**Product brief: bladeless spherical blimp drone for indoor research**

**Who and why**
- Our research group studies flying devices that share a room with people. Propeller drones are too loud and too sharp for that.
- We need a small, roughly spherical helium blimp, flown by hand, that a visitor can touch in flight.
- We build it ourselves: 10 a year.

**What it must do**
- Fly forward, climb, descend and turn both ways, with full forward and vertical push together.
- 0.15 m/s or more, forward and vertically. Half a turn from rest within 15 s.
- Carry 9 g of experiment.
- Cruise 30 minutes on a charge.
- Keep flying for five working days on one filling, with daily trim.

**Limits**
- 800 mm wide at most, to pass our doorways. 1.2 m high at most, with everything that hangs from it.
- No moving part that a finger can reach, and no dangerous voltage.
- Hard to hear at 2 m in a quiet room.
- Bumps into walls and people at full speed do no harm to either side.

**Where it works**
- Still indoor air, 18 to 25 °C, up to 300 m above sea level.
- Gas: rented cylinders of 95% helium balloon gas.

**Must work with**
- Our 2.4 GHz transmitters. Their receiver is a bare board, 21 × 12 mm, 1.2 g, 5 V, with a three-pin 2.54 mm header.

**Upkeep**
- Users replace the gas envelope, the battery or a failed propulsion unit with hand tools.

**Cost**
- Parts and materials: €1,500 a craft or less. Tooling: €1,000 in all.

**Shop and suppliers**
- A research workshop with machining, sheet-metal, woodworking and electronics benches. Outside suppliers offer moulding, casting, printing in plastics and metals, cutting, circuit boards and catalogue parts.

The designer's answer:

**What must float, and what must push**

Balloon gas lifts 0.986 g a litre at 20 °C and sea level. Drag at 0.15 m/s is ½ × 1.2 × 0.15² × 0.31 m² × 0.6 = 2.5 mN, with 0.6 to allow for frame and fittings. Each direction needs more than that.

The balloon is 620 mm across and 636 mm tall: 128 litres, 126 g of lift. Scaled down to 560 mm it lifts 93 g, but its film (20 g or more) and the other 87 g of craft already exceed that. At 690 mm, with thrusters standing out 50 mm a side, only 5 mm a side is left in the doorway. Metallised film keeps its gas for days; latex doesn't.

**Pushing air without blades**

| Choice | Option | Outcome |
|---|---|---|
| Thrust | Ion wind | Kilovolts on bare electrodes within reach |
| | Flapping fins | Wide strokes within reach, which can strike or trap a finger |
| | **Piezoelectric microblowers** | Diaphragms move only 0.01 mm each way, behind a grille; 26 kHz is above hearing |
| Directions | 8 blowers on tilting mounts | Saves 21 g of blowers, but adds a moving joint and can't give full forward and vertical push together |
| | 32 fixed, with reverse | 10.5 g more in blowers alone leaves under 2 g for payload |
| | **24 fixed: forward, up, down** | Leaves 12 g |
| Place | Under the balloon | Upward jets strike the film; a yaw arm of about 50 mm |
| | **On the equator, both sides** | Jets pass the film; a yaw arm of 340 mm |

A blower moves 0.8 l/min through a 0.8 mm nozzle: 1.2 × 1.33×10⁻⁵ m³/s × 26.5 m/s = 0.42 mN. I count on 0.39 mN after losses in tuning and stroke. Eight give 3.1 mN.

**Two clusters that balance each other**

Each side carries three modules of four blowers. The left cluster is the right one turned half round about the fore-and-aft axis. The climbing modules therefore sit diagonally, right rear and left front, and their push passes through the centre. So does that of the descending pair. One forward module alone turns the craft: 1.55 mN × 0.34 m = 0.53 mN·m. On about 0.007 kg·m² that is half a turn in 9 s, before air drag.

**A frame round a soft balloon**

Clusters taped to the film would have to be refitted with every new balloon. Four carbon strips, 0.8 × 1.2 × 1,000 mm, instead form two crossed hoops of 5.3 g in all. They are used uncut. Bending strain is 0.4 / 300 = 0.13%, well within carbon's range. A printed carrier at each side is both the joint of the hoops and the fork for three modules.

**Holding 24 blowers with little mass**

Four blowers hang on a narrow board, terminals inward. A cross bar gives each blower two pegs, staked over it; one screw holds a third corner. Screws in place of the 48 pegs would add about 3.7 g, almost a third of the spare lift. An off-centre key stops a module from being screwed on upside down.

Through an open intake window, 11 mm wide, a fingertip would reach the piezo disc 0.3 mm behind the face and could damage it. So the board runs on over each window as four bars, 0.8 mm wide and 2 mm apart, and the disc lies 1.1 mm under their outer face. With 5 N at its middle a bar bends 5 × 11³ / (48 × 22,000 × 0.034) = 0.19 mm. That leaves 0.9 mm, further than flesh bulges into a 2 mm slot. But beside the outer bars a strip of (11 − 9.2) / 2 = 0.9 mm of each window is bare, with the disc 0.3 mm behind the blower's face. The 24 grilles weigh 2.2 g; their toll on thrust has to be tested.

Blowers differ in resonance, so they are bought as they come and sorted into fours within 200 Hz. Each module runs at its own frequency. That avoids paying for matched parts.

**Voltage and charge**

The blowers are rated at 15 V peak to peak. A two-cell pack gives 14.8 V through a bridge, but at 6.8 V thrust drops to about 2.6 mN, with almost no margin. Three cells give 22.2 V. A 13 ohm resistor in each lead, and a rest at zero volts that grows with pack voltage, should hold the discs near rated stroke down to 10.2 V.

With two modules running, the craft should draw 230 mA: 80% of 180 mAh lasts 37 minutes.

**Gondola, wires and trim**

The cage hooks onto the bottom rod. The battery is strapped under its shelf and the drive board hangs 6 mm lower. A band stops the battery 4.5 mm short of the receiver.

The twelve lead resistors sit under the drive board, and the battery shields the board's other face. On an open board I estimate up to 77 °C when the craft climbs and cruises without pause, too hot for a visitor's hand. A vented cover of 0.7 g, held by the board's four screws, keeps fingers off them. How hot the resistors, the cover and the battery get has to be tested.

Six pairs of 0.45 mm wires run along the upright hoop. Thread lashes them to rods and cage, so that no pull reaches a crimp. There are no hoses.

Trim putty sits in a cup on four cords, on the centre line, where a hand reaches it without touching electronics. Payload replaces putty there. A 3 mm pinch is 0.1 g; a climbing pair lifts 0.32 g.

**Ten craft a year: no moulds**

| Pieces | Material | Process and what it asks |
|---|---|---|
| Carrier, cage, resistor cover, cross bar, end bar, ballast cup and lid | PA12 | Laser sintering; walls of about 0.8 mm or more, pilot holes drilled after printing |
| Module and drive boards | FR4, 0.8 mm | Etched and routed |
| Cord tab | PET, 0.2 mm | Laser cut, one hot fold |
| Receiver pad | Foam, 4 mm | Laser cut |
| Balloon, rods, blowers, battery, receiver, connectors, screws | – | Bought |

Seven moulds would break the tooling limit for 10 to 60 pieces each.

**Assembly and repair**

1. Glue the bottom, front and rear rods into the carriers, square on a board. Hook and glue the loaded cage to the bottom rod.
2. Build the modules: cross bar, blowers, end bar, staking, then solder. Screw three to each carrier.
3. Put in the empty balloon, close the frame with the top rod and fill the balloon, then add tape, cord tabs and wires.
4. Strap in the battery, hang the cup and trim.

A module comes off with two screws and a plug. A new balloon goes in limp between the hoops and is filled there. Its patches are hook-and-loop; the tapes and tabs are renewed.

**Check against the brief**

| Target | Verdict |
|---|---|
| Width 800 mm | Met: 720 mm |
| Height 1.2 m | Met: 1,064 mm to the cup's foot |
| Control directions | Met; no reverse, so the pilot turns round to brake |
| 0.15 m/s | Forward to be tested; 3.1 mN, before the grilles' toll, against 2.5 mN. Vertically missed with one trim a day: eight hours' leak is 0.7 / 3 = 0.23 g, and even when trimmed for the middle of it, 3.1 − 1.1 = 2.0 mN is left. It needs stronger vertical modules or a tighter film |
| Half turn in 15 s | To be tested |
| Payload 9 g | Missed by about 3.4 g at 25 °C and 300 m; 12 g at 20 °C and sea level |
| 30 min cruise | To be tested: 37 min calculated; 21 min if it also climbs without pause |
| Five days on a filling | Missed with full payload: at 25 °C and 300 m no lift is spare; at 20 °C and sea level it lasts (12 − 9) / 0.7 = 4 days, at an estimated loss of 0.7 g a day |
| No reachable moving part | Not shown: the piezo disc lies 1.1 mm under the face of a grille with 2 mm slots, and 0.9 mm is left when a bar is pressed with 5 N, but the grille must be widened over the bare strips |
| No dangerous voltage | Met: about 25 V peak to peak at most, 12.6 V either way; up to 30 V AC or 60 V DC counts as safe to touch |
| Noise | To be tested; 26 kHz is above hearing, but the air jets may be heard |
| Bumps | To be tested; ½ × 0.23 kg × 0.2² = 5 mJ at 0.2 m/s, with the gas and the air carried along |
| Transmitter and receiver | Met: the receiver plugs onto a matching three-pin socket |
| Hand-tool repair | Met |
| Cost | Not costed. Printing, uncut rods, a stock balloon and unsorted blowers serve it; parts and tooling have to be priced before release |

Weak spots that stay open:
- Off resonance the discs see the full swing, about 25 V on a fresh pack. Murata has to say whether they stand it; if not, the bridges need a lower, regulated voltage.
- The aft jets pass close above and below the rear level module and may lose some push. If a thrust test shows too much loss, that module must move out of their way.
- If the room warms by 1 °C, a taut balloon loses 128 × 1.2 / 293 = 0.5 g of lift, more than a climbing pair can hold. The craft then needs trimming again. The brief plans one trim a day, so the group has to be asked whether more will do.

**Too little lift**

The payload and the five days need a larger balloon. It isn't in the model that follows, and it holds up its release. At 25 °C and 300 m it must lift 3.4 + 5 × 0.7 = 7 g more, besides its extra film and longer rods. About 138 litres should do: 9.3 g more lift, of which film and rods take 1.5 g. Its drag uses up some of the 0.6 mN to spare forward, and adds to what the vertical modules lack.

Two things have to be worked out: which stock balloon holds that much, weighed and measured full, and where to get rods of about 1,025 mm, as the 1,000 mm strips are too short.

design.py (build123d, millimetres) builds the pieces and their assembly, and ends with product, the parts list, where each made piece names the folder of its shop programs. Its other words: bodies: what moves as one, the first standing still; joins: how the copies of a body hold; joints: a tree, each at 0 in the pose drawn; flexible: thin and springy; cables: drawn only; order: each copy with the way it comes from, and how far; show: about six seconds of the product at work; set: formed after fitting; spins: how it spins; in_place: wound, tied or threaded where it sits; yearly: how many are made in a year; spec: the ratings, loads, sizes and flows of such a product; drives: what moves each axis; tools: tool points with their payload; balances: it walks, flies, swims or balances. Part 1 of 2:

FILE: design.py
"""A helium blimp for indoors, pushed by 24 piezoelectric microblowers. +x is forward, -y its right side."""

import math

from build123d import *


# Envelope: a foil balloon of four gores, sold as 24 inch; such balloons hold up to 140 litres, and it is ordered and checked by its filled size
CENTRE_Z = 744  # of the balloon, over the foot of the ballast cup
ENVELOPE_R = 310
ENVELOPE_H = 318  # half its height
FILM = 0.02  # nylon, aluminium and polyethylene, 21 g a square metre
LITRES = round(4 / 3 * math.pi * ENVELOPE_R**2 * ENVELOPE_H / 1e6)
SEAM_TURN = 23  # from the nose to the first of four seams
SEAM_W, SEAM_H, SEAM_SHORT = 1.5, 0.1, 22  # the folded weld, which runs out short of the crown
POLE_R, POLE_H, POLE_TIP = 22, 6, 4  # where the gores draw together underneath
VALVE_SEAM, VALVE_LAT = 2, -54
VALVE_W, VALVE_T, VALVE_OUT = 22, 0.2, 18
VALVE_IN, VALVE_WELD, VALVE_GAP = 90, 3, 0.1  # flat sleeve, as the nozzle opens it; the gas presses it shut

# Hoops: four like rods, each sprung into a half oval from one carrier to the other
ROD_T, ROD_W = 0.8, 1.2
HOOP_A, HOOP_B = 312.5, 326  # to the carriers, to the crown of each rod
HOOP_DROP = 6.8  # the balloon rises in the frame until it bears on the top rod
ROD_END = 1.5  # from the crossing to the floor of a socket
HOOP_Z = CENTRE_Z - HOOP_DROP
TAPE_L, TAPE_W, TAPE_T, TAPE_FOOT = 28, 8, 0.05, 9
TAPES = (76, 104)  # degrees along the top rod
PATCH, PATCH_T = 8, 1.1  # hook-and-loop square behind each carrier

# Microblower, Murata MZB1001T02: intake face on z = 0, nozzle up, terminals toward -y
BLOWER, BLOWER_T, BLOWER_CORNER = 20, 1.85, 0.6
NOZZLE_H, NOZZLE_D, NOZZLE_BORE = 1.6, 2.2, 0.8
COLLAR_D, COLLAR_H = 3.6, 0.4
FACE_RINGS, FACE_RING_W, FACE_RING_DEEP = (17, 11), 0.4, 0.1
BLOWER_HOLES, BLOWER_HOLE = 17, 1.5  # pitch and size
HOLE_BREAK, HOLE_RECESS_D, HOLE_RECESS_DEEP = 0.1, 2.2, 0.3  # each hole's mouth on the exhaust and on the intake side
STACK, STACK_T, STACK_CORNER = 18.8, 1.35, 4.4  # the bonded steel plates inside the cover, cut back round each hole
CLIP_W, CLIP_H, CLIP_PITCH, CLIP_LEG, CLIP_NOTCH = 2.4, 1.2, 10.2, 0.6, 0.3
TERMINAL_W, TERMINAL_L, TERMINAL_T, TERMINAL_PITCH = 2, 2.2, 0.15, 5
FINGER_W, FINGER_DOT, FINGER_R, FINGER_TURN = 0.4, 1.2, 3.2, 55  # the lead that reaches over the window to the piezo disc
WINDOW_D, INTAKE_T = 11, 0.15
SLIT_L, RELIEF_L, RELIEF_W = 6.5, 4.5, 1  # in the intake plate: the lead's slit, and a relief in the middle of each free side
PLENUM_D, PLENUM_TOP = 15, 0.5
CHAMBER_D, CHAMBER_TOP = 16, 0.85
PARTITION_D, PARTITION_W, PARTITION_H = 7, 0.4, 0.1
ORIFICE_D, SEPARATOR_T = 0.6, 0.1
MIXER_D, CHANNEL_W, INLET_R = 6, 0.8, 9.3
DIAPHRAGM_D, DIAPHRAGM_T, DIAPHRAGM_Z = 17, 0.1, 0.6
PIEZO_D, PIEZO_T = 11, 0.3  # with its intermediate plate
STROKE = 0.01  # each way
BLOWER_HZ, BLOWER_PA, BLOWER_W, BLOWER_VPP, BLOWER_NF = 26000, 1900, 0.2, 15, 9  # its rating point, on a square wave, and the disc's capacitance
VOLTS, IDLE_MA, MODULE_MA = 11.1, 50, 90
SET_HZ, BLOWER_Q = 200, 30  # the four blowers of a module are sorted into a band this wide, which keeps 95% of their thrust

# Module: two rows of two blowers under a narrow board, terminals toward each other; each blower has two rivets and a screw
BOARD_T = 0.8
BLOWER_X, BLOWER_Y = 10.25, 12.5
SCREW_X, SCREW_Y = BLOWER_X + BLOWER_HOLES / 2, BLOWER_Y - BLOWER_HOLES / 2
RIVET_X, RIVET_Y = BLOWER_X - BLOWER_HOLES / 2, BLOWER_Y + BLOWER_HOLES / 2
SPINE_L, SPINE_W, SPINE_WAIST, SPINE_NOTCH = 41.4, 11.6, 7, 13
SPINE_SOCKET_X, SPINE_SOCKET_Y = -BLOWER_X, 0.2
SCREW_D, SCREW_L, SCREW_HEAD_D, SCREW_HEAD_H = 1.2, 6, 2.3, 1  # thread-forming, so it locks itself in the nylon
SCREW_TIP_D, SCREW_TIP_L = 0.2, 1
SCREW_HOLE, PILOT_D, DRILL_STOCK = 1.5, 0.95, 0.05  # small holes are sintered that much under size and drilled out
BOSS_D, BOSS_H, WEB_W, WEB_T = 2.8, 3.6, 1.4, 1
PEG_D, PEG_HOLE = 1.3, 1.5  # locates a board or a blower
RIVET_HEAD_D, RIVET_HEAD_H = 2.3, 0.7  # a peg's end, staked with a hot tip
CROSS_W, CROSS_H, CROSS_PAD_W, CROSS_PAD_T = 1, 1.6, 2.6, 0.8  # the cross bar's rib, and the pads that carry its pegs
KEY_Y, KEY_L, KEY_H = 1.3, 2.6, 5.2  # off centre: a module that is upside down lands on the key, out of the screws' reach
GRILLE_IN, GRILLE_OUT, GRILLE_BAR, GRILLE_SLOT = 4, 19, 0.8, 2  # the board runs on over each intake window as four bars; the middle slot clears the dot of the piezo's lead

# JST SH, 2 ways at 1.0 mm, side entry: the mouth of the socket faces -y
SH_PITCH, SH_W, SH_H, SH_BACK, SH_MOUTH = 1, 4, 2.9, 1.7, 2.6
PLUG_W, PLUG_H, PLUG_IN, PLUG_OUT, PLUG_KEY, PLUG_Z = 3, 1.7, 3, 2, 0.4, 1.5
GRIP = 0.03

# Carrier: the cross joint of the hoops, with a fork for three modules; origin at the crossing, outward is -y
HUB, HUB_REACH = 3.2, 10
SOCKET_PLAY, LEAD_IN = 0.4, 0.3  # room for the glue
VENT_D = 1  # drilled from socket to socket: it clears the powder and lets the glue's air out
LEVEL_X, LEVEL_OUT, LEVEL_Z = 28, 25, 1  # the lifting and the sinking module
UPRIGHT_X, UPRIGHT_OUT = -2.5, 27  # the forward module
FORK_W, FORK_ROOT, PRONG_W = 14, 3, 2.2
LEDGE_T, LEDGE_GAP = 1.6, 10.8  # the gap passes the upright module's rivets

# Gondola cage: origin in the middle of its top
CAGE_Z = CENTRE_Z - 339
CAGE_W, CAGE_L, CAGE_H = 22, 56, 36
BAR, BAR_T, BAR_CORNER = 4, 1, 2.5
RAIL_T, RAIL_H, STRUT = 1.2, 3, 1.2  # the side trusses
FLANGE_W = 4  # along each portal's top: it takes a sideways knock from the hook to the trusses
SHELF_W, SHELF_T, SHELF_RIM = 20, 1, 2.5
HOOK_W, HOOK_T, HOOK_ROOF, HOOK_LIP = 4.8, 2.4, 1.6, 0.8
CLEAT_W, CLEAT_H = 3, 3  # under each portal, for the harness's last lashing
LEG_X, LEG_Y, LEG_FOOT, LEG_TIP, LEG_ROOT = 9.6, 14.5, 57, 2.7, 4.2
STOP_H, STOP_T, STOP_DOWN = 4, 1.2, 39.5  # a band from leg to leg round the battery's nose, under its balance lead
PILOT_DEEP, TOE = 6.2, 3.2
PEGS = [(side * (LEG_X + TOE), side * LEG_Y) for side in (-1, 1)]

# Drive board, battery and receiver
DRIVE_L, DRIVE_W, DRIVE_CORNER = 76, 36, 3
DRIVE_Z = CAGE_Z - LEG_FOOT - BOARD_T
CHANNEL_X, CHANNEL_Y = (-18, 0, 18), 14.6  # a socket for each module
PIGTAIL_X, PIGTAIL_Y, PIGTAIL_PITCH, PIGTAIL_HOLE = 26, -14, 4, 0.8
RESISTOR_L, RESISTOR_W, RESISTOR_T, RESISTOR_PITCH = 6.4, 3.2, 0.6, (8, 5.6)  # two for each module, under the board; the battery shields its other face
COVER_L, COVER_W, COVER_H, COVER_WALL, COVER_EAR = 36, 20, 5, 0.8, 4  # keeps fingers off the hot resistors
COVER_SLOT, COVER_PITCH, COVER_SLOTS = 2, 3.2, 10
BATTERY_L, BATTERY_W, BATTERY_H, CELLS = 36, 20, 15, 3
BATTERY_Z = CAGE_Z - CAGE_H - BATTERY_H
STRAP_W, STRAP_T = 8, 0.8
RECEIVER_L, RECEIVER_W, RECEIVER_X = 21, 12, 33
PIN_PITCH, PIN, PIN_OUT, PIN_HOLE = 2.54, 0.64, 6, 1  # 2.54 mm header
HEADER_X, HEADER_W, HEADER_H, HEADER_TAIL = 25, 2.5, 8.5, 3
RECEIVER_RISE = HEADER_H + PIN_PITCH
RECEIVER_Z = DRIVE_Z + BOARD_T + RECEIVER_RISE
LAMP_X, LAMP_Y = 4, -5
PAD_X, PAD_W, PAD_T = 35, 9, 4
RCY_W, RCY_H, RCY_PLUG_L, RCY_SOCKET_L, RCY_IN, RCY_PITCH, RCY_WALL = 6.4, 3.8, 14, 17, 6, 2.5, 0.6  # JST RCY battery plug
RCY_AT, RCY_SLOPE = (-18, -37, CAGE_Z - 31), 26
XH_W, XH_H, XH_L, XH_PITCH = 10.6, 4, 7.5, 2.5  # JST XH balance plug, 4 ways
XH_AT = (14, -6, CAGE_Z - 14)
TIE_W, TIE_T, TIE_HEAD = 2.5, 1, (5, 4.7, 3.6)  # it holds the board's two leads to a leg, so that no pull reaches their solder
TIE_BUNDLE, TIE_DOWN = 4.8, 46

# Cords, their tabs, and the ballast that hangs on them
TAB_LAT = -45
TAB_FOOT, TAB_T, TAB_BEND, TAB_CORNER = 16, 0.2, 0.8, 2
TAB_EAR_D, TAB_HOLE, TAB_HOLE_Z = 25, 4, 8.5
TAB_L = 2 * math.sqrt((TAB_EAR_D / 2) ** 2 - (TAB_HOLE_Z - TAB_BEND - TAB_T) ** 2)  # the ear's chord at the bend
TAB_TAPE_L, TAB_TAPE_W, SHORT_TAPE_L, SHORT_TAPE_W = 38, 18, 22, 15  # over the upper and the lower half of a foot
CORD_D, CORD_TAIL = 1.2, 32
KNOT_D, TAIL_END_D = 3, 2.2
# Dry, in grams: envelope 27, blowers 31.4, rods 5.3, battery 18.9, receiver 1.2, drive board 6.4, fittings 16.2, harness 3.4, together 110; cords, tabs, cup and lid 4.3 more.
DRY_G, PAYLOAD_G = 114, 9
LIFT_G = LITRES * 0.986  # balloon gas of 95% at 20 C and sea level: 126 g; 120 g at 25 C and 300 m, 133 g with pure helium
# The ballast is one lump of lead-free putty that clings to its cup. A pinch of 3 mm is 0.1 g, a third of what two modules lift.
BALLAST_G, PUTTY_DENSITY = round(LIFT_G - DRY_G), 0.008  # the spare lift of fresh balloon gas; grams in a cubic millimetre
CUP_D, CUP_H, CUP_WALL, CUP_CHAMFER = 24, 11, 0.8, 3  # wide and shallow, and chamfered inside, for a fingertip; takes 26 g
CUP_FOOT_H, CUP_FOOT_CHAMFER = 2.8, 2.4  # the foot stands back by one wall, and leaves a ledge for the lid's catches
CUP_ROOM_R = CUP_D / 2 - CUP_WALL
CUP_EAR_R, CUP_EAR_D, CUP_EAR_T, CUP_EAR_HOLE = 15, 5, 3, 2
LID_T, LID_PLAY, LID_SPIGOT = 0.8, 0.3, 1  # one cord runs through the lid's eye and keeps it captive
CATCH_ARC, CATCH_BARB, CATCH_LAND, CATCH_LEAD, CATCH_PLAY = 30, 0.6, 0.6, 30, 0.2  # two arms snap under the ledge; a thumbnail lifts one off

# The harness is 32 AWG, 7 x 0.08, in ETFE, crimped on conductor and insulation in SH contacts, which take 32 to 28 AWG of 0.4 to 0.8 across
WIRE_D, LEAD_D, BALANCE_D, AERIAL_D = 0.45, 1.1, 0.7, 1.1  # 32, 26 and 30 AWG; thin coaxial cable
# It is lashed to the rods and to the cage near each plug, so that no pull reaches a crimp, and hangs loose in between
LASHINGS, LASH_W, LASH_T = (4, 28, 72), 2, 0.3  # degrees along the bottom rod from a carrier; six turns of thread
PAIR_LASHING = 5  # degrees along a level rod, beside each level module
HARNESS = [(16, 1.5, (-3, 1.5, 3)), (40, 3, (-8, 4, 6)), (52, 4, (-11, 9, 12)), (63, 3, (-6, 7, 9))]  # degrees, height over the rod, x of the rear, middle and front pair

ON_FLOOR = (Align.CENTER, Align.CENTER, Align.MIN)
HANGING = (Align.CENTER, Align.CENTER, Align.MAX)


def on_envelope(turn, lat):
    """The plane that touches the film: z outward, x down the meridian."""
    t, a = math.radians(turn), math.radians(lat)
    way = Vector(math.cos(a) * math.cos(t), math.cos(a) * math.sin(t), math.sin(a))
    spot = way / math.hypot(math.cos(a) / ENVELOPE_R, math.sin(a) / ENVELOPE_H)
    normal = Vector(spot.X / ENVELOPE_R**2, spot.Y / ENVELOPE_R**2, spot.Z / ENVELOPE_H**2).normalized()
    return Plane(spot + Vector(0, 0, CENTRE_Z), x_dir=Vector(-math.sin(t), math.cos(t), 0).cross(normal), z_dir=normal)


VALVE = on_envelope(SEAM_TURN + 90 * VALVE_SEAM, VALVE_LAT).location * Pos(0, -(SEAM_W + VALVE_T), 0)  # against the edge of its seam


def meridian(out):
    """Half the section of the gas room, grown by out: an oval, drawn to a blunt point underneath."""
    r, h = ENVELOPE_R + out, ENVELOPE_H + out
    with BuildSketch(Plane.XZ) as half:
        Ellipse(r, h)
        Polygon((0, -h - POLE_H), (POLE_TIP + out, -h - POLE_H), (POLE_R / 3 + out, -h - POLE_H / 3), (POLE_R + out, 1 - h), (0, 1 - h), align=None)
        split(bisect_by=Plane.YZ)
    return half.sketch


def make_envelope():
    with BuildPart() as envelope:
        revolve(meridian(0), Axis.Z)
        revolve(meridian(-FILM), Axis.Z, mode=Mode.SUBTRACT)
        with Locations(Pos(0, 0, -CENTRE_Z) * VALVE):
            Box(VALVE_W, VALVE_T, VALVE_OUT, mode=Mode.SUBTRACT)  # the valve is welded into this slit
    return envelope.part


def make_seam():
    with BuildPart() as seam:
        with BuildSketch(Plane.XZ):
            add(Plane.XZ.to_local_coords(meridian(SEAM_H)))
            add(Plane.XZ.to_local_coords(meridian(0)), mode=Mode.SUBTRACT)
            Rectangle(SEAM_SHORT, 2 * ENVELOPE_H, align=(Align.MIN, Align.MIN), mode=Mode.SUBTRACT)
            split(bisect_by=Plane.YZ.offset(POLE_TIP + SEAM_W))
        extrude(amount=SEAM_W / 2, both=True)
    return seam.part


def make_valve():
    with BuildPart() as valve:
        with BuildSketch(Plane.XY.offset(-VALVE_IN)):
            Rectangle(VALVE_W, VALVE_T)
            Rectangle(VALVE_W - 2 * VALVE_WELD, VALVE_GAP, mode=Mode.SUBTRACT)
        extrude(amount=VALVE_IN + VALVE_OUT)
    return valve.part


def make_rod():
    """Its ends lie on y, its crown on +x."""
    with BuildPart() as rod:
        with BuildSketch():
            Ellipse(HOOP_B + ROD_T / 2, HOOP_A + ROD_T / 2)
            Ellipse(HOOP_B - ROD_T / 2, HOOP_A - ROD_T / 2, mode=Mode.SUBTRACT)
            split(bisect_by=Plane.YZ.offset(ROD_END))
        extrude(amount=ROD_W / 2, both=True)
    return rod.part


ROD_PLACES = [Pos(0, 0, HOOP_Z) * Rot(0, turn, 0) for turn in (90, 0, 180, -90)]  # bottom, front, rear, top


def tape_seat(angle):
    """The plane on the film under a point of the top rod, with y along the rod, and how far the rod's back stands over it."""
    a = math.radians(angle)
    spot = Vector(0, HOOP_A * math.cos(a), HOOP_Z + HOOP_B * math.sin(a))
    film = on_envelope(90, math.degrees(math.atan2(spot.Z - CENTRE_Z, spot.Y)))
    return Plane(film.origin, x_dir=(1, 0, 0), z_dir=film.z_dir).location, (spot - film.origin).dot(film.z_dir) + ROD_T / 2


def make_tape():
    """A strip that passes over the rod and sticks to the film on both sides."""
    rise, arc = tape_seat(TAPES[0])[1], math.degrees(TAPE_W / ENVELOPE_R)
    under = [(x, -x * x / (2 * ENVELOPE_R)) for x in (TAPE_L / 2, TAPE_L / 2 - TAPE_FOOT / 2, TAPE_L / 2 - TAPE_FOOT)] + [(ROD_W / 2 + TAPE_T, rise)]
    under += [(-x, z) for x, z in reversed(under)]
    with BuildPart() as strip:
        with BuildSketch(Pos(0, 0, -ENVELOPE_R) * Rot(-arc / 2, 0, 0) * Pos(0, 0, ENVELOPE_R) * Plane.XZ.location):
            Polygon(*under[::-1], *[(x, z + TAPE_T) for x, z in under], align=None)
        revolve(axis=Axis((0, 0, -ENVELOPE_R), (1, 0, 0)), revolution_arc=arc)
    return strip.part


def rod_seat(side, angle, crown=(0, 0, -1)):
    """The plane across the rod whose crown lies that way, that many degrees from a carrier: z runs away from the carrier, y out from the balloon."""
    a, root, crown = math.radians(angle), Vector(0, side, 0), Vector(crown)
    spot = Vector(0, 0, HOOP_Z) + root * HOOP_A * math.cos(a) + crown * HOOP_B * math.sin(a)
    return Plane(spot, x_dir=root.cross(crown), z_dir=crown * HOOP_B * math.cos(a) - root * HOOP_A * math.sin(a))


def lane(row, pole):
    """Where a wire lies on a rod, across and outward: the middle pair on its back, the others on its flanks."""
    if row:
        return row * (ROD_W + WIRE_D) / 2, (WIRE_D - ROD_T) / 2 + WIRE_D * (pole > 0)
    return pole * WIRE_D / 2, (ROD_T + WIRE_D) / 2


def lashing(width, thickness):
    """Turns of thread round a bar of that section and the row of wires that lies on its back."""
    with BuildPart() as turns:
        with BuildSketch():
            with Locations((0, WIRE_D / 2)):
                RectangleRounded(width + 2 * LASH_T, thickness + WIRE_D + 2 * LASH_T, LASH_T)
                Rectangle(width, thickness + WIRE_D, mode=Mode.SUBTRACT)
        extrude(amount=LASH_W / 2, both=True)
    return turns.part


def make_rod_lashing():
    """Turns of thread round the bottom rod and three pairs."""
    with BuildSketch() as centres:
        Polygon(lane(1, -1), lane(1, 1), lane(0, 1), lane(0, -1), lane(-1, 1), lane(-1, -1), align=None)
    with BuildPart() as turns:
        with BuildSketch():
            offset(centres.sketch, WIRE_D / 2 + LASH_T)
            add(offset(centres.sketch, WIRE_D / 2, mode=Mode.PRIVATE), mode=Mode.SUBTRACT)
        extrude(amount=LASH_W / 2, both=True)
    return turns.part


def make_pair_lashing():
    return lashing(ROD_W, ROD_T)


def make_cage_lashing():
    return lashing(CLEAT_W, BAR_T)


def make_patch():
    with BuildPart() as patch:
        with BuildSketch(Plane.XZ.offset(-HUB / 2)):
            RectangleRounded(PATCH, PATCH, 2)
        extrude(amount=-PATCH_T)
    return patch.part


def stack_outline():
    """The blower's steel plates as one block, with the clips that grip the cover and the two insulated terminals."""
    with BuildPart() as stack:
        with BuildSketch():
            Rectangle(STACK, STACK)
            with GridLocations(BLOWER_HOLES, BLOWER_HOLES, 2, 2):
                RegularPolygon(STACK_CORNER / 2, 8, major_radius=False, rotation=22.5, mode=Mode.SUBTRACT)
        extrude(amount=STACK_T)
        with PolarLocations(BLOWER / 4 + STACK / 4, 4), GridLocations(0, CLIP_PITCH, 1, 2), GridLocations(0, CLIP_W - CLIP_LEG, 1, 2):
            Box((BLOWER - STACK) / 2, CLIP_LEG, CLIP_H, align=ON_FLOOR)
        with Locations((0, -STACK / 2)), GridLocations(TERMINAL_PITCH, 0, 2, 1):
            Box(TERMINAL_W, TERMINAL_L + (BLOWER - STACK) / 2, TERMINAL_T, align=(Align.CENTER, Align.MAX, Align.MIN))
    return stack.part


def make_blower_stack():
    """Air enters the window, runs out to four inlets, up and in again to the mixing room, where the jet from the orifice takes it along."""
    groove, separator = DIAPHRAGM_Z - STROKE, CHAMBER_TOP + SEPARATOR_T
    with BuildPart() as stack:
        add(stack_outline())
        with BuildSketch():
            Circle(WINDOW_D / 2)
            with PolarLocations(FINGER_R, 1, -90):
                Circle(FINGER_DOT / 2, mode=Mode.SUBTRACT)
                Rectangle(WINDOW_D / 2, FINGER_W, rotation=FINGER_TURN, align=(Align.MIN, Align.CENTER), mode=Mode.SUBTRACT)
        extrude(amount=INTAKE_T, mode=Mode.SUBTRACT)
        with BuildSketch():
            with PolarLocations(STACK / 2, 3, 0, 270):
                Rectangle(2 * RELIEF_W, RELIEF_L)
            with PolarLocations(FINGER_R, 1, -90):
                Rectangle(SLIT_L, FINGER_W, rotation=FINGER_TURN, align=(Align.MIN, Align.CENTER))
            Circle(WINDOW_D / 2 + FINGER_W, mode=Mode.SUBTRACT)
        extrude(amount=2 * INTAKE_T / 3, mode=Mode.SUBTRACT)
        rooms = [(PLENUM_D, INTAKE_T, groove), (DIAPHRAGM_D, groove, DIAPHRAGM_Z + DIAPHRAGM_T + STROKE),
                 (CHAMBER_D, DIAPHRAGM_Z, CHAMBER_TOP), (ORIFICE_D, CHAMBER_TOP, separator), (MIXER_D, separator, STACK_T)]
        for d, low, high in rooms:
            with Locations((0, 0, low)):
                Cylinder(d / 2, high - low, align=ON_FLOOR, mode=Mode.SUBTRACT)
        with BuildSketch(Plane.XY.offset(CHAMBER_TOP)):
            Circle(PARTITION_D / 2)
            Circle(PARTITION_D / 2 - PARTITION_W, mode=Mode.SUBTRACT)
        extrude(amount=-PARTITION_H)
        for low, high in ((INTAKE_T, PLENUM_TOP), (separator, STACK_T)):
            with BuildSketch(Plane.XY.offset(low)):
                for turn in (45, -45):
                    SlotCenterToCenter(2 * INLET_R, CHANNEL_W, rotation=turn)
            extrude(amount=high - low, mode=Mode.SUBTRACT)
        with BuildSketch(Plane.XY.offset(PLENUM_TOP)):
            with PolarLocations(INLET_R, 4, 45):
                Circle(CHANNEL_W / 2)
        extrude(amount=separator - PLENUM_TOP, mode=Mode.SUBTRACT)
    return stack.part


def make_blower_cover():
    with BuildPart() as cover:
        with BuildSketch():
            RectangleRounded(BLOWER, BLOWER, BLOWER_CORNER)
            with GridLocations(BLOWER_HOLES, BLOWER_HOLES, 2, 2):
                Circle(BLOWER_HOLE / 2, mode=Mode.SUBTRACT)
        extrude(amount=BLOWER_T)
        chamfer([edge for wire in cover.faces().sort_by(Axis.Z)[-1].inner_wires() for edge in wire.edges()], HOLE_BREAK)
        with GridLocations(BLOWER_HOLES, BLOWER_HOLES, 2, 2):
            Cylinder(HOLE_RECESS_D / 2, HOLE_RECESS_DEEP, align=ON_FLOOR, mode=Mode.SUBTRACT)
        with Locations((0, 0, BLOWER_T)):
            Cylinder(COLLAR_D / 2, COLLAR_H, align=ON_FLOOR)
            Cylinder(NOZZLE_D / 2, NOZZLE_H, align=ON_FLOOR)
        with BuildSketch(Plane.XY.offset(BLOWER_T)):
            for d in FACE_RINGS:
                Circle(d / 2)
                Circle(d / 2 - FACE_RING_W, mode=Mode.SUBTRACT)
        extrude(amount=-FACE_RING_DEEP, mode=Mode.SUBTRACT)
        with Locations((0, 0, CLIP_H)), PolarLocations(BLOWER / 2, 4), GridLocations(0, CLIP_PITCH, 1, 2):
            Box(2 * CLIP_NOTCH, CLIP_W, BLOWER_T, align=ON_FLOOR, mode=Mode.SUBTRACT)  # a notch over each clip
        with Locations((0, -BLOWER / 2)):
            Box(TERMINAL_PITCH - TERMINAL_W, TERMINAL_L, TERMINAL_T, align=(Align.CENTER, Align.MAX, Align.MIN))  # the tongue between the terminals
        Cylinder(NOZZLE_BORE / 2, BLOWER_T + NOZZLE_H, align=ON_FLOOR, mode=Mode.SUBTRACT)
        add(stack_outline(), mode=Mode.SUBTRACT)
    return cover.part


def make_blower_diaphragm():
    """Steel foil with the piezo disc under it."""
    with BuildPart() as diaphragm:
        with Locations((0, 0, DIAPHRAGM_Z)):
            Cylinder(DIAPHRAGM_D / 2, DIAPHRAGM_T, align=ON_FLOOR)
            Cylinder(PIEZO_D / 2, PIEZO_T, align=HANGING)
    return diaphragm.part


def make_module_board():
    with BuildPart() as board:
        with BuildSketch() as outline:
            Rectangle(SPINE_L, SPINE_W)
            with GridLocations(2 * BLOWER_X, SPINE_W, 2, 2):
                Rectangle(SPINE_NOTCH, SPINE_W - SPINE_WAIST, mode=Mode.SUBTRACT)
            fillet(outline.vertices(), 1)
            with GridLocations(2 * BLOWER_X, 0, 2, 1):  # the grilles
                Rectangle(4 * GRILLE_BAR + 3 * GRILLE_SLOT, 2 * GRILLE_OUT)
            with GridLocations(2 * BLOWER_X, GRILLE_IN + GRILLE_OUT - GRILLE_BAR, 2, 2), GridLocations(GRILLE_BAR + GRILLE_SLOT, 0, 3, 1):
                SlotOverall(GRILLE_OUT - GRILLE_BAR - GRILLE_IN, GRILLE_SLOT, rotation=90, mode=Mode.SUBTRACT)
            with GridLocations(2 * SCREW_X, 2 * SCREW_Y, 2, 2):
                Circle(SCREW_HOLE / 2, mode=Mode.SUBTRACT)
            with GridLocations(2 * RIVET_X, 2 * SCREW_Y, 2, 2):
                Circle(PEG_HOLE / 2, mode=Mode.SUBTRACT)
            with Locations(*[(side * SPINE_L / 2, side * KEY_Y) for side in (-1, 1)]):
                SlotCenterToCenter(SPINE_L - 2 * SCREW_X + KEY_L - PEG_D, PEG_HOLE, mode=Mode.SUBTRACT)  # either end forks round the carrier's key
        extrude(amount=BOARD_T)
    return board.part


def peg(length=BOARD_T):
    with BuildPart() as pin:
        Cylinder(PEG_D / 2, length, align=HANGING)
        chamfer(pin.edges().sort_by(Axis.Z)[0], LEAD_IN)
    return pin.part


def cross_bar(staked):
    """It lies across the back of a module's board, with two pegs for each blower; the blowers' intake faces lie on z = 0."""
    step, end = SPINE_W / 2 + LEAD_IN, RIVET_Y + CROSS_PAD_W / 2
    stud = RIVET_HEAD_H * (RIVET_HEAD_D / PEG_D) ** 2  # of the head's volume
    with BuildPart() as bar:
        with BuildSketch(Plane.YZ):
            Polygon((0, BOARD_T), (step, BOARD_T), (step, 0), (end, 0), (end, CROSS_PAD_T), (step, BOARD_T + CROSS_H), (0, BOARD_T + CROSS_H), align=None)
            mirror(about=Plane.YZ)
        extrude(amount=CROSS_W / 2, both=True)
        for y, z in ((SCREW_Y, BOARD_T), (RIVET_Y, 0)):
            with BuildSketch(Plane.XY.offset(z)):
                with GridLocations(0, 2 * y, 1, 2):
                    SlotCenterToCenter(2 * RIVET_X, CROSS_PAD_W)
            extrude(amount=CROSS_PAD_T)
            with Locations((0, 0, z)), GridLocations(2 * RIVET_X, 2 * y, 2, 2):
                add(peg(z + BLOWER_T + (RIVET_HEAD_H if staked else stud)))
            if staked:
                with Locations((0, 0, -BLOWER_T)), GridLocations(2 * RIVET_X, 2 * y, 2, 2):
                    Cylinder(RIVET_HEAD_D / 2, RIVET_HEAD_H, align=HANGING)
    return bar.part


def make_cross_bar():
    return cross_bar(staked=True)


def boss_pair(web_w, web_t):
    """Two screw bosses on a web, for one end of a module; the board lies against z = 0."""
    with BuildPart() as pair:
        with GridLocations(0, 2 * SCREW_Y, 1, 2):
            Cylinder(BOSS_D / 2, BOSS_H, align=ON_FLOOR)
        Box(web_w, 2 * SCREW_Y, web_t, align=ON_FLOOR)
    return pair.part


def module_key():
    """It passes the slot of a module's board and stands between the rows of blowers."""
    with BuildPart() as key:
        with BuildSketch():
            with Locations((0, KEY_Y)):
                SlotOverall(KEY_L, PEG_D)
        extrude(amount=-KEY_H)
        chamfer(key.edges().group_by(Axis.Z)[0], LEAD_IN)
    return key.part


def pilot_hole(depth):
    """For a thread-forming screw that enters at z = 0."""
    r = (PILOT_D - DRILL_STOCK) / 2
    with BuildPart() as hole:
        Cylinder(r, depth, align=ON_FLOOR)
        Cone(r + LEAD_IN, r, LEAD_IN, align=ON_FLOOR)
    return hole.part


def make_end_bar():
    with BuildPart() as bar:
        add(boss_pair(WEB_W, WEB_T))
        with Locations((0, -KEY_Y)):
            add(peg())
        with GridLocations(0, 2 * SCREW_Y, 1, 2):
            add(pilot_hole(BOSS_H), mode=Mode.SUBTRACT)
    return bar.part


# A module's places in its carrier: the board's underside is z = 0, and the nozzles point to -z
REAR_SEAT = Pos(-LEVEL_X, -LEVEL_OUT, LEVEL_Z)
FRONT_SEAT = Pos(LEVEL_X, -LEVEL_OUT, -LEVEL_Z) * Rot(0, 180, 0)
UPRIGHT_SEAT = Plane((UPRIGHT_X, -UPRIGHT_OUT, 0), x_dir=(0, 1, 0), z_dir=(1, 0, 0)).location
BOSS_SEATS = [seat * Pos(SCREW_X, 0, BOARD_T) for seat in (REAR_SEAT, UPRIGHT_SEAT, FRONT_SEAT)]
ROD_MOUTHS = [Plane.XY.rotated((0, turn, 0)).offset(HUB_REACH) for turn in (0, 90, 180, 270)]


def make_carrier():
    seat_x, seat_z, inner, outer = LEVEL_X - SCREW_X, LEVEL_Z + BOARD_T, LEDGE_GAP / 2, FORK_W / 2
    with BuildPart() as carrier:
        Box(2 * HUB_REACH, HUB, HUB)
        Box(HUB, HUB, 2 * HUB_REACH)
        with BuildSketch():
            Rectangle(FORK_W, LEVEL_OUT + SCREW_Y / 2, align=(Align.CENTER, Align.MAX))
            with Locations((0, -FORK_ROOT)):
                Rectangle(FORK_W - 2 * PRONG_W, LEVEL_OUT, align=(Align.CENTER, Align.MAX), mode=Mode.SUBTRACT)
            with Locations((UPRIGHT_X + BOARD_T, 0)):
                Rectangle(PRONG_W, UPRIGHT_OUT - SCREW_X, align=(Align.MIN, Align.MAX))  # stem of the upright seat
        extrude(amount=HUB / 2, both=True)
        with Locations(*BOSS_SEATS):
            add(boss_pair(BOSS_D, LEDGE_T))
            add(module_key())
        with BuildSketch(Plane.XZ.offset(LEVEL_OUT)):  # a ledge ties each level seat to its prong
            for turn in (0, 180):
                Polygon((inner, 0), (inner, -seat_z - LEDGE_T), (seat_x, -seat_z - LEDGE_T), (seat_x, -seat_z), (outer, -seat_z), (outer, 0), align=None, rotation=turn)
        extrude(amount=SCREW_Y / 2, both=True)
        with Locations(*BOSS_SEATS), GridLocations(0, 2 * SCREW_Y, 1, 2):
            add(pilot_hole(BOSS_H), mode=Mode.SUBTRACT)
        for mouth in ROD_MOUTHS:  # sockets for the 0.8 x 1.2 carbon rods
            with BuildSketch(mouth):
                Rectangle(ROD_W + SOCKET_PLAY, ROD_T + SOCKET_PLAY)
            extrude(amount=ROD_END - HUB_REACH, mode=Mode.SUBTRACT)
            with BuildSketch(mouth):
                Rectangle(ROD_W + SOCKET_PLAY + 2 * LEAD_IN, ROD_T + SOCKET_PLAY + 2 * LEAD_IN)
            extrude(amount=-LEAD_IN, taper=45, mode=Mode.SUBTRACT)
        for turn in (0, 90):
            Cylinder((VENT_D - DRILL_STOCK) / 2, 2 * HUB_REACH, rotation=(0, turn, 0), mode=Mode.SUBTRACT)
    return carrier.part


def plug_nose(less=0):
    with BuildPart() as nose:
        with BuildSketch(Plane.XZ.offset(SH_MOUTH)):
            with Locations((0, PLUG_Z)):
                Rectangle(PLUG_W - less, PLUG_H - less)
                with Locations((0, -PLUG_H / 4)):
                    Rectangle(PLUG_W + PLUG_KEY, PLUG_KEY)  # ribs off centre: it fits one way up
        extrude(amount=-PLUG_IN)
    return nose.part


def make_socket():
    with BuildPart() as socket:
        with Locations((0, SH_BACK)):
            Box(SH_W, SH_BACK + SH_MOUTH, SH_H, align=(Align.CENTER, Align.MAX, Align.MIN))
        add(plug_nose(GRIP), mode=Mode.SUBTRACT)
    return socket.part


def make_plug():
    with BuildPart() as plug:
        add(plug_nose())
        with Locations((0, -SH_MOUTH, PLUG_Z)):
            Box(SH_W, PLUG_OUT, PLUG_H + 2 * PLUG_KEY, align=(Align.CENTER, Align.MAX, Align.CENTER))
    return plug.part


def make_screw():
    with BuildPart() as screw:
        Cylinder(SCREW_HEAD_D / 2, SCREW_HEAD_H, align=ON_FLOOR)
        fillet(screw.edges().sort_by(Axis.Z)[-1], SCREW_HEAD_H / 2)
        Cylinder(SCREW_D / 2, SCREW_L - SCREW_TIP_L, align=HANGING)
        with Locations((0, 0, -SCREW_L)):
            Cone(SCREW_TIP_D / 2, SCREW_D / 2, SCREW_TIP_L, align=ON_FLOOR)
        with Locations((0, 0, SCREW_HEAD_H)):
            for turn in (0, 90):
                Box(SCREW_D, SCREW_D / 4, SCREW_HEAD_H / 2, rotation=(0, 0, turn), align=HANGING, mode=Mode.SUBTRACT)
    return screw.part


def make_cage():
    portal_y = (CAGE_L - BAR_T) / 2
    hook_y = (CAGE_L - HOOK_T) / 2
    turn = math.asin(hook_y / HOOP_A)
    rod_z = HOOP_Z - HOOP_B * math.cos(turn) - CAGE_Z
    slope = math.degrees(math.atan(HOOP_B / HOOP_A * math.tan(turn)))
    with BuildPart() as cage:
        with BuildSketch(Plane.XZ.offset(portal_y), Plane.XZ.offset(-portal_y)):
            with Locations((0, -CAGE_H / 2)):
                Rectangle(CAGE_W, CAGE_H)
                RectangleRounded(CAGE_W - 2 * BAR, CAGE_H - 2 * BAR, BAR_CORNER, mode=Mode.SUBTRACT)
            with Locations((0, -CAGE_H - CLEAT_H)):  # the cleat, and the head that keeps the lashing on it
                Rectangle(CLEAT_W, CLEAT_H, align=(Align.CENTER, Align.MIN))
                Rectangle(CLEAT_W + 2 * BAR_T, BAR_T, align=(Align.CENTER, Align.MAX))
        extrude(amount=BAR_T / 2, both=True)
        with GridLocations(0, CAGE_L - FLANGE_W, 1, 2):
            Box(CAGE_W, FLANGE_W, STRUT, align=HANGING)
        for side in (-1, 1):  # two rails, and a strut from each top corner to the root of a leg
            with BuildSketch(Plane.YZ.offset(side * (CAGE_W - RAIL_T) / 2)):
                Rectangle(CAGE_L, STRUT, align=(Align.CENTER, Align.MAX))
                Polygon((0, -CAGE_H), (portal_y, -CAGE_H), (portal_y, STRUT - CAGE_H), (LEG_Y, RAIL_H - CAGE_H), (0, RAIL_H - CAGE_H), align=None)
                Polygon((portal_y - STRUT, 0), (LEG_Y - STRUT / 2, -CAGE_H), (LEG_Y + STRUT / 2, -CAGE_H), (portal_y, 0), align=None)
                mirror(about=Plane.YZ)
            extrude(amount=RAIL_T / 2, both=True)
        with BuildSketch(Plane.XY.offset(-CAGE_H)):  # the battery is strapped under this shelf
            Rectangle(CAGE_W, SHELF_W)
            RectangleRounded(CAGE_W - 2 * RAIL_T, SHELF_W - 2 * SHELF_RIM, 1, mode=Mode.SUBTRACT)
        extrude(amount=SHELF_T)
        with Locations((0, 0, -CAGE_H)), GridLocations(0, 2 * LEG_Y, 1, 2):
            Box(CAGE_W, RAIL_T, RAIL_H, align=ON_FLOOR)  # cross bars over the legs
        with Locations((0, 0, -LEG_FOOT)), GridLocations(2 * LEG_X, 2 * LEG_Y, 2, 2):
            Cone(LEG_TIP / 2, LEG_ROOT / 2, LEG_FOOT - CAGE_H + RAIL_H, align=ON_FLOOR)
        with BuildSketch(Plane.XY.offset(-STOP_DOWN)):  # the battery slides in from behind and seats on this band
            nose, corner = BATTERY_L / 2, BATTERY_W / 2 + LEAD_IN
            Polygon((nose, 0), (nose + STOP_T, 0), (nose + STOP_T, corner + STOP_T / 2), (LEG_X, LEG_Y + STOP_T / 2), (LEG_X, LEG_Y - STOP_T / 2), (nose, corner), align=None)
            mirror(about=Plane.XZ)
        extrude(amount=-STOP_H)
        with BuildSketch(Plane.XY.offset(-LEG_FOOT)):
            with Locations(*[(x - math.copysign(TOE / 2, x), y) for x, y in PEGS]):
                SlotCenterToCenter(TOE, PEG_D + 2 * LEAD_IN)
        extrude(amount=WEB_T)
        with Locations(*[(x, y, -LEG_FOOT) for x, y in PEGS]):
            add(peg())
        with Locations((0, 0, -LEG_FOOT)), GridLocations(2 * LEG_X, 2 * LEG_Y, 2, 2):
            add(pilot_hole(PILOT_DEEP), mode=Mode.SUBTRACT)
        with Locations((0, 0, -BAR / 2)), GridLocations(0, 2 * hook_y, 1, 2):
            Box(HOOK_W, HOOK_T, BAR / 2 + rod_z + ROD_T / 2 + HOOK_ROOF, align=ON_FLOOR)
        for side in (-1, 1):  # the rod enters from the front, under a lip, and the cage drops onto it
            with Locations(Location((0, side * hook_y, rod_z + ROD_T / 2), (side * slope, 0, 0))):
                Box(ROD_W + SOCKET_PLAY, 2 * HOOK_T, HOOK_LIP, align=HANGING, mode=Mode.SUBTRACT)
                with Locations((-(ROD_W + SOCKET_PLAY) / 2, 0, -HOOK_LIP)):
                    Box(HOOK_W, 2 * HOOK_T, ROD_T + 2 * LEAD_IN, align=(Align.MIN, Align.CENTER, Align.MAX), mode=Mode.SUBTRACT)
    return cage.part


def make_drive_board():
    with BuildPart() as board:
        with BuildSketch():
            RectangleRounded(DRIVE_L, DRIVE_W, DRIVE_CORNER)
            with GridLocations(2 * LEG_X, 2 * LEG_Y, 2, 2):
                Circle(SCREW_HOLE / 2, mode=Mode.SUBTRACT)
            with Locations(*PEGS):
                Circle(PEG_HOLE / 2, mode=Mode.SUBTRACT)
            with Locations((HEADER_X, 0)), GridLocations(0, PIN_PITCH, 1, 3):
                Circle(PIN_HOLE / 2, mode=Mode.SUBTRACT)
            with Locations((PIGTAIL_X, PIGTAIL_Y)), GridLocations(PIGTAIL_PITCH, 0, 2, 1):
                Circle(PIGTAIL_HOLE / 2, mode=Mode.SUBTRACT)
        extrude(amount=BOARD_T)
    return board.part


def make_lead_resistor():
    with BuildPart() as resistor:
        Box(RESISTOR_L, RESISTOR_W, RESISTOR_T, align=HANGING)
    return resistor.part


def make_resistor_cover():
    """It hangs on the drive board's four screws; the board's underside is z = 0."""
    room = COVER_H - COVER_WALL
    with BuildPart() as cover:
        Box(COVER_L, COVER_W, COVER_H, align=HANGING)
        with BuildSketch():
            with GridLocations(2 * LEG_X, 0, 2, 1):
                SlotOverall(2 * LEG_Y + COVER_EAR, COVER_EAR, rotation=90)
            with GridLocations(2 * LEG_X, 2 * LEG_Y, 2, 2):
                Circle((SCREW_HOLE - DRILL_STOCK) / 2, mode=Mode.SUBTRACT)
        extrude(amount=-COVER_WALL)
        Box(COVER_L - 2 * COVER_WALL, COVER_W - 2 * COVER_WALL, room, align=HANGING, mode=Mode.SUBTRACT)
        with Locations((0, 0, -room)), GridLocations(COVER_PITCH, 0, COVER_SLOTS, 1):  # air enters through the floor
            Box(COVER_SLOT, COVER_W - 5 * COVER_WALL, COVER_WALL, align=HANGING, mode=Mode.SUBTRACT)
        with Locations((0, 0, -1.5 * COVER_WALL)), GridLocations(COVER_PITCH, 0, COVER_SLOTS, 1):  # and leaves through the long walls
            Box(COVER_SLOT, 2 * COVER_W, 3 * COVER_WALL, align=HANGING, mode=Mode.SUBTRACT)
    return cover.part


def make_battery():
    with BuildPart() as battery:
        with BuildSketch(Plane.YZ):
            with Locations((0, BATTERY_H / 2)):
                Rectangle(BATTERY_W - 2, BATTERY_H)
                with GridLocations(0, BATTERY_H / CELLS, 1, CELLS):
                    RectangleRounded(BATTERY_W, BATTERY_H / CELLS, 0.9)
        extrude(amount=BATTERY_L / 2, both=True)
    return battery.part


def make_strap():
    with BuildPart() as strap:
        with BuildSketch(Plane.YZ):
            with Locations((0, (BATTERY_H + SHELF_T) / 2)):
                RectangleRounded(BATTERY_W + 2 * STRAP_T, BATTERY_H + SHELF_T + 2 * STRAP_T, STRAP_T)
                Rectangle(BATTERY_W, BATTERY_H + SHELF_T, mode=Mode.SUBTRACT)
        extrude(amount=STRAP_W / 2, both=True)
    return strap.part


def make_receiver():
    with BuildPart() as receiver:
        Box(RECEIVER_L, RECEIVER_W, BOARD_T, align=ON_FLOOR)
        with Locations((-1, 0, BOARD_T), (6, 0, BOARD_T)):
            Box(5, 5, 1, align=ON_FLOOR)  # its processor and its radio
    return receiver.part


def make_receiver_header():
    with BuildPart() as header:
        Box(PIN_PITCH, 3 * PIN_PITCH, PIN_PITCH, align=HANGING)
        with GridLocations(0, PIN_PITCH, 1, 3):
            Box(PIN, PIN, PIN_PITCH + PIN_OUT, align=HANGING)
    return header.part


def make_receiver_led():
    with BuildPart() as lamp:
        Box(3.2, 1.6, 1.1, align=ON_FLOOR)
        chamfer(lamp.edges().group_by(Axis.Z)[-1], 0.3)
    return lamp.part


def make_receiver_socket():
    with BuildPart() as socket:
        Box(HEADER_W, 3 * PIN_PITCH, HEADER_H, align=ON_FLOOR)
        with GridLocations(0, PIN_PITCH, 1, 3):
            Box(PIN / 2, PIN, HEADER_TAIL, align=HANGING)
            with Locations((0, 0, HEADER_H)):
                Box(PIN - GRIP, PIN - GRIP, PIN_OUT + 0.5, align=HANGING, mode=Mode.SUBTRACT)
    return socket.part


def make_receiver_pad():
    with BuildPart() as pad:
        with BuildSketch():
            RectangleRounded(RECEIVER_RISE, PAD_W, 0.5)
        extrude(amount=PAD_T)
    return pad.part


def rcy_nose(less=0):
    with BuildPart() as nose:
        with BuildSketch(Plane.YZ) as section:
            Rectangle(RCY_W - 2 * RCY_WALL - less, RCY_H - 2 * RCY_WALL - less)
            chamfer(section.vertices().group_by(Axis.Y)[-1], 0.7)  # it fits one way up
        extrude(amount=RCY_IN)
    return nose.part


def make_battery_plug():
    with BuildPart() as plug:
        Box(RCY_PLUG_L - RCY_IN, RCY_W - RCY_WALL, RCY_H - RCY_WALL, align=(Align.MAX, Align.CENTER, Align.CENTER))
        add(rcy_nose())
    return plug.part


def make_battery_socket():
    with BuildPart() as socket:
        Box(RCY_SOCKET_L, RCY_W, RCY_H, align=(Align.MIN, Align.CENTER, Align.CENTER))
        fillet(socket.edges().filter_by(Axis.X), 0.5)
        add(rcy_nose(GRIP), mode=Mode.SUBTRACT)
    return socket.part


def make_lead_tie():
    """Drawn shut round y, its tail cut flush."""
    r, (head_l, head_w, head_h) = TIE_BUNDLE / 2, TIE_HEAD
    corner = (Align.MAX, Align.MAX)
    with BuildPart() as tie:
        with Locations((-r - TIE_T / 2, 0, -r - head_h / 2)):
            Box(head_l, head_w, head_h)
            fillet(tie.edges().filter_by(Axis.Z), head_l / 5)
            fillet(tie.faces().sort_by(Axis.Z)[0].edges(), TIE_T / 3)
            Box(2 * TIE_T, TIE_W + 0.6, head_h, mode=Mode.SUBTRACT)  # the slot for the tail
            Box(TIE_T, TIE_W, head_h)
        with BuildSketch(Plane.XZ):
            Circle(r + TIE_T)
            Rectangle(r + TIE_T, r + TIE_T, align=corner)
            Circle(r, mode=Mode.SUBTRACT)
            Rectangle(r, r, align=corner, mode=Mode.SUBTRACT)
        extrude(amount=TIE_W / 2, both=True)
    return tie.part


def make_balance_plug():
    with BuildPart() as plug:
        Box(XH_H, XH_W, XH_L, align=ON_FLOOR)
        with Locations((XH_H / 2, 0, 0)), GridLocations(0, 3 * XH_PITCH, 1, 2):
            Box(1.2, 0.8, XH_L, align=ON_FLOOR)  # keys
        with Locations((0, 0, XH_L)), GridLocations(0, XH_PITCH, 1, CELLS + 1):
            Box(1, 1, XH_L / 2, align=HANGING, mode=Mode.SUBTRACT)
    return plug.part


def make_cord_tab():
    """The foot lies on z = 0 and runs to +y from the bend; the ear stands in the seam's plane."""
    bend = TAB_BEND + TAB_T
    with BuildPart() as tab:
        with BuildSketch() as foot:
            Rectangle(TAB_L, TAB_FOOT, align=(Align.CENTER, Align.MIN))
            fillet(foot.vertices().group_by(Axis.Y)[-1], TAB_CORNER)
        extrude(amount=TAB_T)
        with BuildSketch(Plane.YZ):
            with Locations((0, bend)):
                Circle(bend)
                Circle(TAB_BEND, mode=Mode.SUBTRACT)
            Rectangle(bend, bend, align=(Align.MAX, Align.MIN), mode=Mode.INTERSECT)
        extrude(amount=TAB_L / 2, both=True)
        with BuildSketch(Plane.XZ.offset(TAB_BEND)):
            with Locations((0, TAB_HOLE_Z)):
                Circle(TAB_EAR_D / 2)
                Circle(TAB_HOLE / 2, mode=Mode.SUBTRACT)
            with Locations((0, bend)):
                Rectangle(TAB_EAR_D, TAB_EAR_D, align=(Align.CENTER, Align.MAX), mode=Mode.SUBTRACT)
        extrude(amount=TAB_T)
    return tab.part


def tab_tape(length, width, side):
    """It lies over one half of a tab's foot, on that side of its middle, and runs on along the film."""
    run = [TAB_FOOT + TAB_BEND + (length - TAB_FOOT) * k / 4 for k in range(5)]
    with BuildPart() as strip:
        for x in (0, TAB_L / 2, TAB_L / 2 + TAB_BEND, width):
            sag = x * x / (2 * ENVELOPE_R)
            under = [(y, TAB_T if x <= TAB_L / 2 else -sag) for y in (TAB_BEND, TAB_FOOT)] + [(y, -sag - (y - TAB_FOOT / 2) ** 2 / (2 * ENVELOPE_R)) for y in run]
            with BuildSketch(Plane.YZ.offset(side * x)):
                Polygon(*under, *[(y, z + TAPE_T) for y, z in reversed(under)], align=None)
        loft(ruled=True)
    return strip.part


def make_tab_tape():
    return tab_tape(TAB_TAPE_L, TAB_TAPE_W, -1)


def make_short_tape():
    return tab_tape(SHORT_TAPE_L, SHORT_TAPE_W, 1)


def cup_room(depth):
    with BuildPart() as room:
        Cylinder(CUP_ROOM_R, depth, align=ON_FLOOR)
        chamfer(room.edges().sort_by(Axis.Z)[0], CUP_CHAMFER)
    return room.part


def make_ballast_cup():
    with BuildPart() as cup:
        Cylinder(CUP_ROOM_R, CUP_FOOT_H, align=ON_FLOOR)
        chamfer(cup.edges().sort_by(Axis.Z)[0], CUP_FOOT_CHAMFER)
        with Locations((0, 0, CUP_FOOT_H)):
            Cylinder(CUP_D / 2, CUP_H - CUP_FOOT_H, align=ON_FLOOR)
        with BuildSketch(Plane.XY.offset(CUP_H)):
            for turn in (0, 90):
                SlotCenterToCenter(2 * CUP_EAR_R, CUP_EAR_D, rotation=turn)
            with PolarLocations(CUP_EAR_R, 4):
                Circle(CUP_EAR_HOLE / 2, mode=Mode.SUBTRACT)
        extrude(amount=-CUP_EAR_T)
        with Locations((0, 0, CUP_WALL)):
            add(cup_room(CUP_H), mode=Mode.SUBTRACT)
    return cup.part

def make_ballast_lid():
    """It lies on z = 0, with its eye over an ear of the cup and its arms between the ears."""
    r, spigot = CUP_D / 2, CUP_ROOM_R - LID_PLAY
    inner, outer, barb = r + LID_PLAY, r + LID_PLAY + LID_T, r - CATCH_BARB
    seat = CUP_FOOT_H - CUP_H - CATCH_PLAY
    land = seat - CATCH_LAND
    tip = land - (CATCH_BARB + LID_PLAY) / math.tan(math.radians(CATCH_LEAD))
    with BuildPart() as lid:
        with BuildSketch():
            Circle(r)
            with Locations((CUP_EAR_R / 2, 0)):
                SlotCenterToCenter(CUP_EAR_R, CUP_EAR_D)
            with Locations((CUP_EAR_R, 0)):
                Circle(CUP_EAR_HOLE / 2, mode=Mode.SUBTRACT)
        extrude(amount=LID_T)
        with BuildSketch(Plane.XZ):
            Polygon((spigot - LID_T, 0), (spigot - LID_T, -LID_SPIGOT), (spigot - LEAD_IN, -LID_SPIGOT), (spigot, LEAD_IN - LID_SPIGOT), (spigot, 0), align=None)
        revolve(axis=Axis.Z)
        for turn in (45, 225):
            with BuildSketch(Plane.XZ.rotated((0, 0, turn - CATCH_ARC / 2))):
                Polygon((spigot, 0), (inner, 0), (inner, seat), (barb, seat), (barb, land), (inner, tip), (outer, tip),
                        (outer, LID_T - LEAD_IN), (outer - LEAD_IN, LID_T), (spigot, LID_T), align=None)
            revolve(axis=Axis.Z, revolution_arc=CATCH_ARC)
    return lid.part


def make_ballast():
    corner = math.pi * CUP_CHAMFER**2 * (CUP_ROOM_R - CUP_CHAMFER / 3)
    return cup_room((BALLAST_G / PUTTY_DENSITY + corner) / (math.pi * CUP_ROOM_R**2))


# Places. Modules 1, 2 and 3 run from rear to front on the right; the left carrier is the right one turned over.
CARRIERS = [Pos(0, -HOOP_A, HOOP_Z), Pos(0, HOOP_A, HOOP_Z) * Rot(180, 0, 0)]
MODULE_NAMES = ["right climb", "right forward", "right descent", "left descent", "left forward", "left climb"]
SEATS = [carrier * seat for carrier in CARRIERS for seat in (REAR_SEAT, UPRIGHT_SEAT, FRONT_SEAT)]
MODULES = [seat * Rot(0, 0, 180 * (name == "right forward")) for seat, name in zip(SEATS, MODULE_NAMES)]  # both upright sockets face down
BLOWERS = [module * Pos(x * BLOWER_X, y * BLOWER_Y, 0) * Rot(180 * (y < 0), 180 * (y > 0), 0) for module in MODULES for x in (-1, 1) for y in (-1, 1)]
END_BARS = [seat * Pos(-SCREW_X, 0, BOARD_T) for seat in SEATS]
DRIVE = Pos(0, 0, DRIVE_Z)
RESISTORS = [DRIVE * Pos(x * RESISTOR_PITCH[0], y * RESISTOR_PITCH[1], 0) for x in (-1.5, -0.5, 0.5, 1.5) for y in (-1, 0, 1)]
SCREWS = [seat * Pos(x * SCREW_X, y * SCREW_Y, -BLOWER_T) * Rot(180, 0, 0) for seat in SEATS for x in (-1, 1) for y in (-1, 1)]
SCREWS += [DRIVE * Pos(x * LEG_X, y * LEG_Y, -COVER_WALL) * Rot(180, 0, 0) for x in (-1, 1) for y in (-1, 1)]
SOCKETS = [module * Pos(SPINE_SOCKET_X, SPINE_SOCKET_Y, BOARD_T) * Rot(0, 0, 180) for module in MODULES]
SOCKETS += [DRIVE * Pos(x, side * CHANNEL_Y, BOARD_T) * Rot(0, 0, 90 + 90 * side) for side in (-1, 1) for x in CHANNEL_X]
TAPE_PLACES = [tape_seat(angle)[0] for angle in TAPES]
TAB_ASIDE = math.degrees((TAB_FOOT / 2 + SEAM_W) / ENVELOPE_R / math.cos(math.radians(TAB_LAT)))  # the foot sticks beside the seam
TABS = [on_envelope(SEAM_TURN + 90 * k + TAB_ASIDE, TAB_LAT).location * Pos(0, -TAB_FOOT / 2, 0) for k in range(4)]
CUP = Rot(0, 0, SEAM_TURN)
RECEIVER = Pos(RECEIVER_X, 0, RECEIVER_Z)
TIE_LEG_R = (LEG_TIP + (LEG_ROOT - LEG_TIP) * (LEG_FOOT - TIE_DOWN + TIE_W / 2) / (LEG_FOOT - CAGE_H + RAIL_H)) / 2
TIE = Pos(LEG_X, TIE_LEG_R - LEG_Y - TIE_BUNDLE / 2, CAGE_Z - TIE_DOWN)
ROD_LASHINGS = [rod_seat(side, angle).location for side in (-1, 1) for angle in LASHINGS]
PAIR_LASHINGS = [rod_seat(side, PAIR_LASHING, (row, 0, 0)).location for row in (1, -1) for side in (-1, 1)]
CAGE_LASHINGS = [Pos(0, side * (CAGE_L - BAR_T) / 2, CAGE_Z - CAGE_H - CLEAT_H / 2) * Rot(0, 0, 90 - 90 * side) for side in (-1, 1)]
RCY = Pos(RCY_AT) * Rot(0, RCY_SLOPE, 0) * Rot(90, 0, 0)


def point(place, x=0, y=0, z=0):
    return (place * Pos(x, y, z)).position


def way(place, x=0, y=0, z=0):
    return point(place, x, y, z) - place.position


def listed(vector):
    return [round(v, 3) for v in vector]


def cable(d, finish, *stations):
    """stations: points, or (point, direction); a bare point takes the way from the one before to the one after."""
    spots = [Vector(s[0] if len(s) == 2 else s) for s in stations]
    steps = [(b - a).normalized() for a, b in zip(spots, spots[1:])]
    ways = [Vector(s[1]) if len(s) == 2 else steps[max(k - 1, 0)] + steps[min(k, len(steps) - 1)] for k, s in enumerate(stations)]
    return {"d": d, "finish": finish, "through": [["craft", listed(p), listed(w.normalized())] for p, w in zip(spots, ways)]}


def module_wire(k, pole):
    """One wire of module k: out of its plug, along the rods from lashing to lashing, by the cage's cleat into the drive board."""
    side, row = (-1, 1)[k // 3], k % 3 - 1
    top, foot = SOCKETS[k], SOCKETS[6 + k]
    across, down = pole * SH_PITCH / 2, Vector(0, 0, -1)
    start = point(top, 0, -SH_MOUTH - PLUG_OUT, PLUG_Z) + (Vector(across, 0, 0) if row else Vector(0, across, 0))
    end = point(foot, 0, -SH_MOUTH - PLUG_OUT, PLUG_Z) + Vector(across, 0, 0)
    stations = [(start, way(top, y=-1))]
    if row:  # over the inner blower, and along the back of the level rod toward the carrier
        seat = rod_seat(side, PAIR_LASHING, (row, 0, 0))
        spot = seat.origin + seat.y_dir * (ROD_T + WIRE_D) / 2 + way(top, z=-row * pole * WIRE_D / 2)
        stations += [((start.X, side * (HOOP_A + 4), start.Z), (0, -side, 0)), *[(spot + seat.z_dir * step, -seat.z_dir) for step in (LASH_W, -LASH_W)]]
    else:  # down over the cross bar
        stations.append((start + down * 2 * PLUG_OUT + Vector(CROSS_H / 2 + across, 0, 0), down))
    for angle, over, xs in sorted([*HARNESS, *[(angle, 0, None) for angle in LASHINGS]]):
        seat = rod_seat(side, angle)
        x, out = (xs[row + 1] + pole * WIRE_D / 2, (ROD_T + WIRE_D) / 2 + over) if xs else lane(row, pole)
        spot = seat.origin + Vector(x, 0, 0) + seat.y_dir * out
        stations += [(spot + seat.z_dir * step, seat.z_dir) for step in ((0,) if xs else (-LASH_W, LASH_W))]
    cleat = Vector((2 * row + pole / 2) * WIRE_D, side * (CAGE_L + WIRE_D) / 2, CAGE_Z - CAGE_H - CLEAT_H / 2)
    stations += [(cleat + Vector(0, side * BAR, CAGE_H / 3), (0, -side, -2)), *[(cleat + down * step, down) for step in (-LASH_W, CLEAT_H)]]
    return cable(WIRE_D, "#7a1f1f plastic", *stations, (end - way(foot, y=2), way(foot, y=1)), (end, way(foot, y=1)))


def battery_leads(pole):
    """From the pack round to its plug, and from the socket through the tie into the drive board."""
    finish = "red plastic" if pole > 0 else "black plastic"
    plug, socket = (point(RCY, x, pole * RCY_PITCH / 2) for x in (RCY_IN - RCY_PLUG_L, RCY_SOCKET_L))
    tied = point(TIE, pole * LEAD_D / 2, LEAD_D * 0.65 - TIE_BUNDLE / 2)
    hole = Vector(PIGTAIL_X + pole * PIGTAIL_PITCH / 2, PIGTAIL_Y, DRIVE_Z + BOARD_T)
    return [cable(LEAD_D, finish, ((-BATTERY_L / 2, -4 + 2 * pole, BATTERY_Z + 10), (-1, 0, 0)), ((-31, -9 + 2 * pole, BATTERY_Z + 22), (-0.4, -0.5, 1)),
                  ((-38, -25, CAGE_Z - 17 + 1.5 * pole), (-0.2, -1, 0)), (plug - way(RCY, 3), way(RCY, 1)), (plug, way(RCY, 1))),
            cable(LEAD_D, finish, (socket, way(RCY, 1)), (tied + Vector(-3, -14, 4.5 + pole), (0.7, 1, 0)), (tied + Vector(0, -5.5, 6.5), (0, 1, 0)),
                  (tied + Vector(0, 0, 1), (0, 0, -1)), (tied - Vector(0, 0, 1), (0, 0, -1)), (tied + Vector(5.6 - pole * 0.6, 0, pole * 0.6 - 6.6), (1, 0, 0)),
                  (hole + Vector(-5, -2, 5.8 + pole * 0.6), (1, 0.4, 0)), (hole, (0, 0, -1)))]


def balance_wire(k):
    y = (k - CELLS / 2) * XH_PITCH
    return cable(BALANCE_D, "red plastic" if k == CELLS else "black plastic", ((BATTERY_L / 2, XH_AT[1] / 2 + y, BATTERY_Z + 13), (1, 0, 0)),
                 ((BATTERY_L / 2 + 3.5, XH_AT[1] / 2 + y, BATTERY_Z + 17), (0, 0, 1)), ((XH_AT[0], XH_AT[1] + y, XH_AT[2] - 3), (0, 0, 1)), ((XH_AT[0], XH_AT[1] + y, XH_AT[2]), (0, 0, 1)))
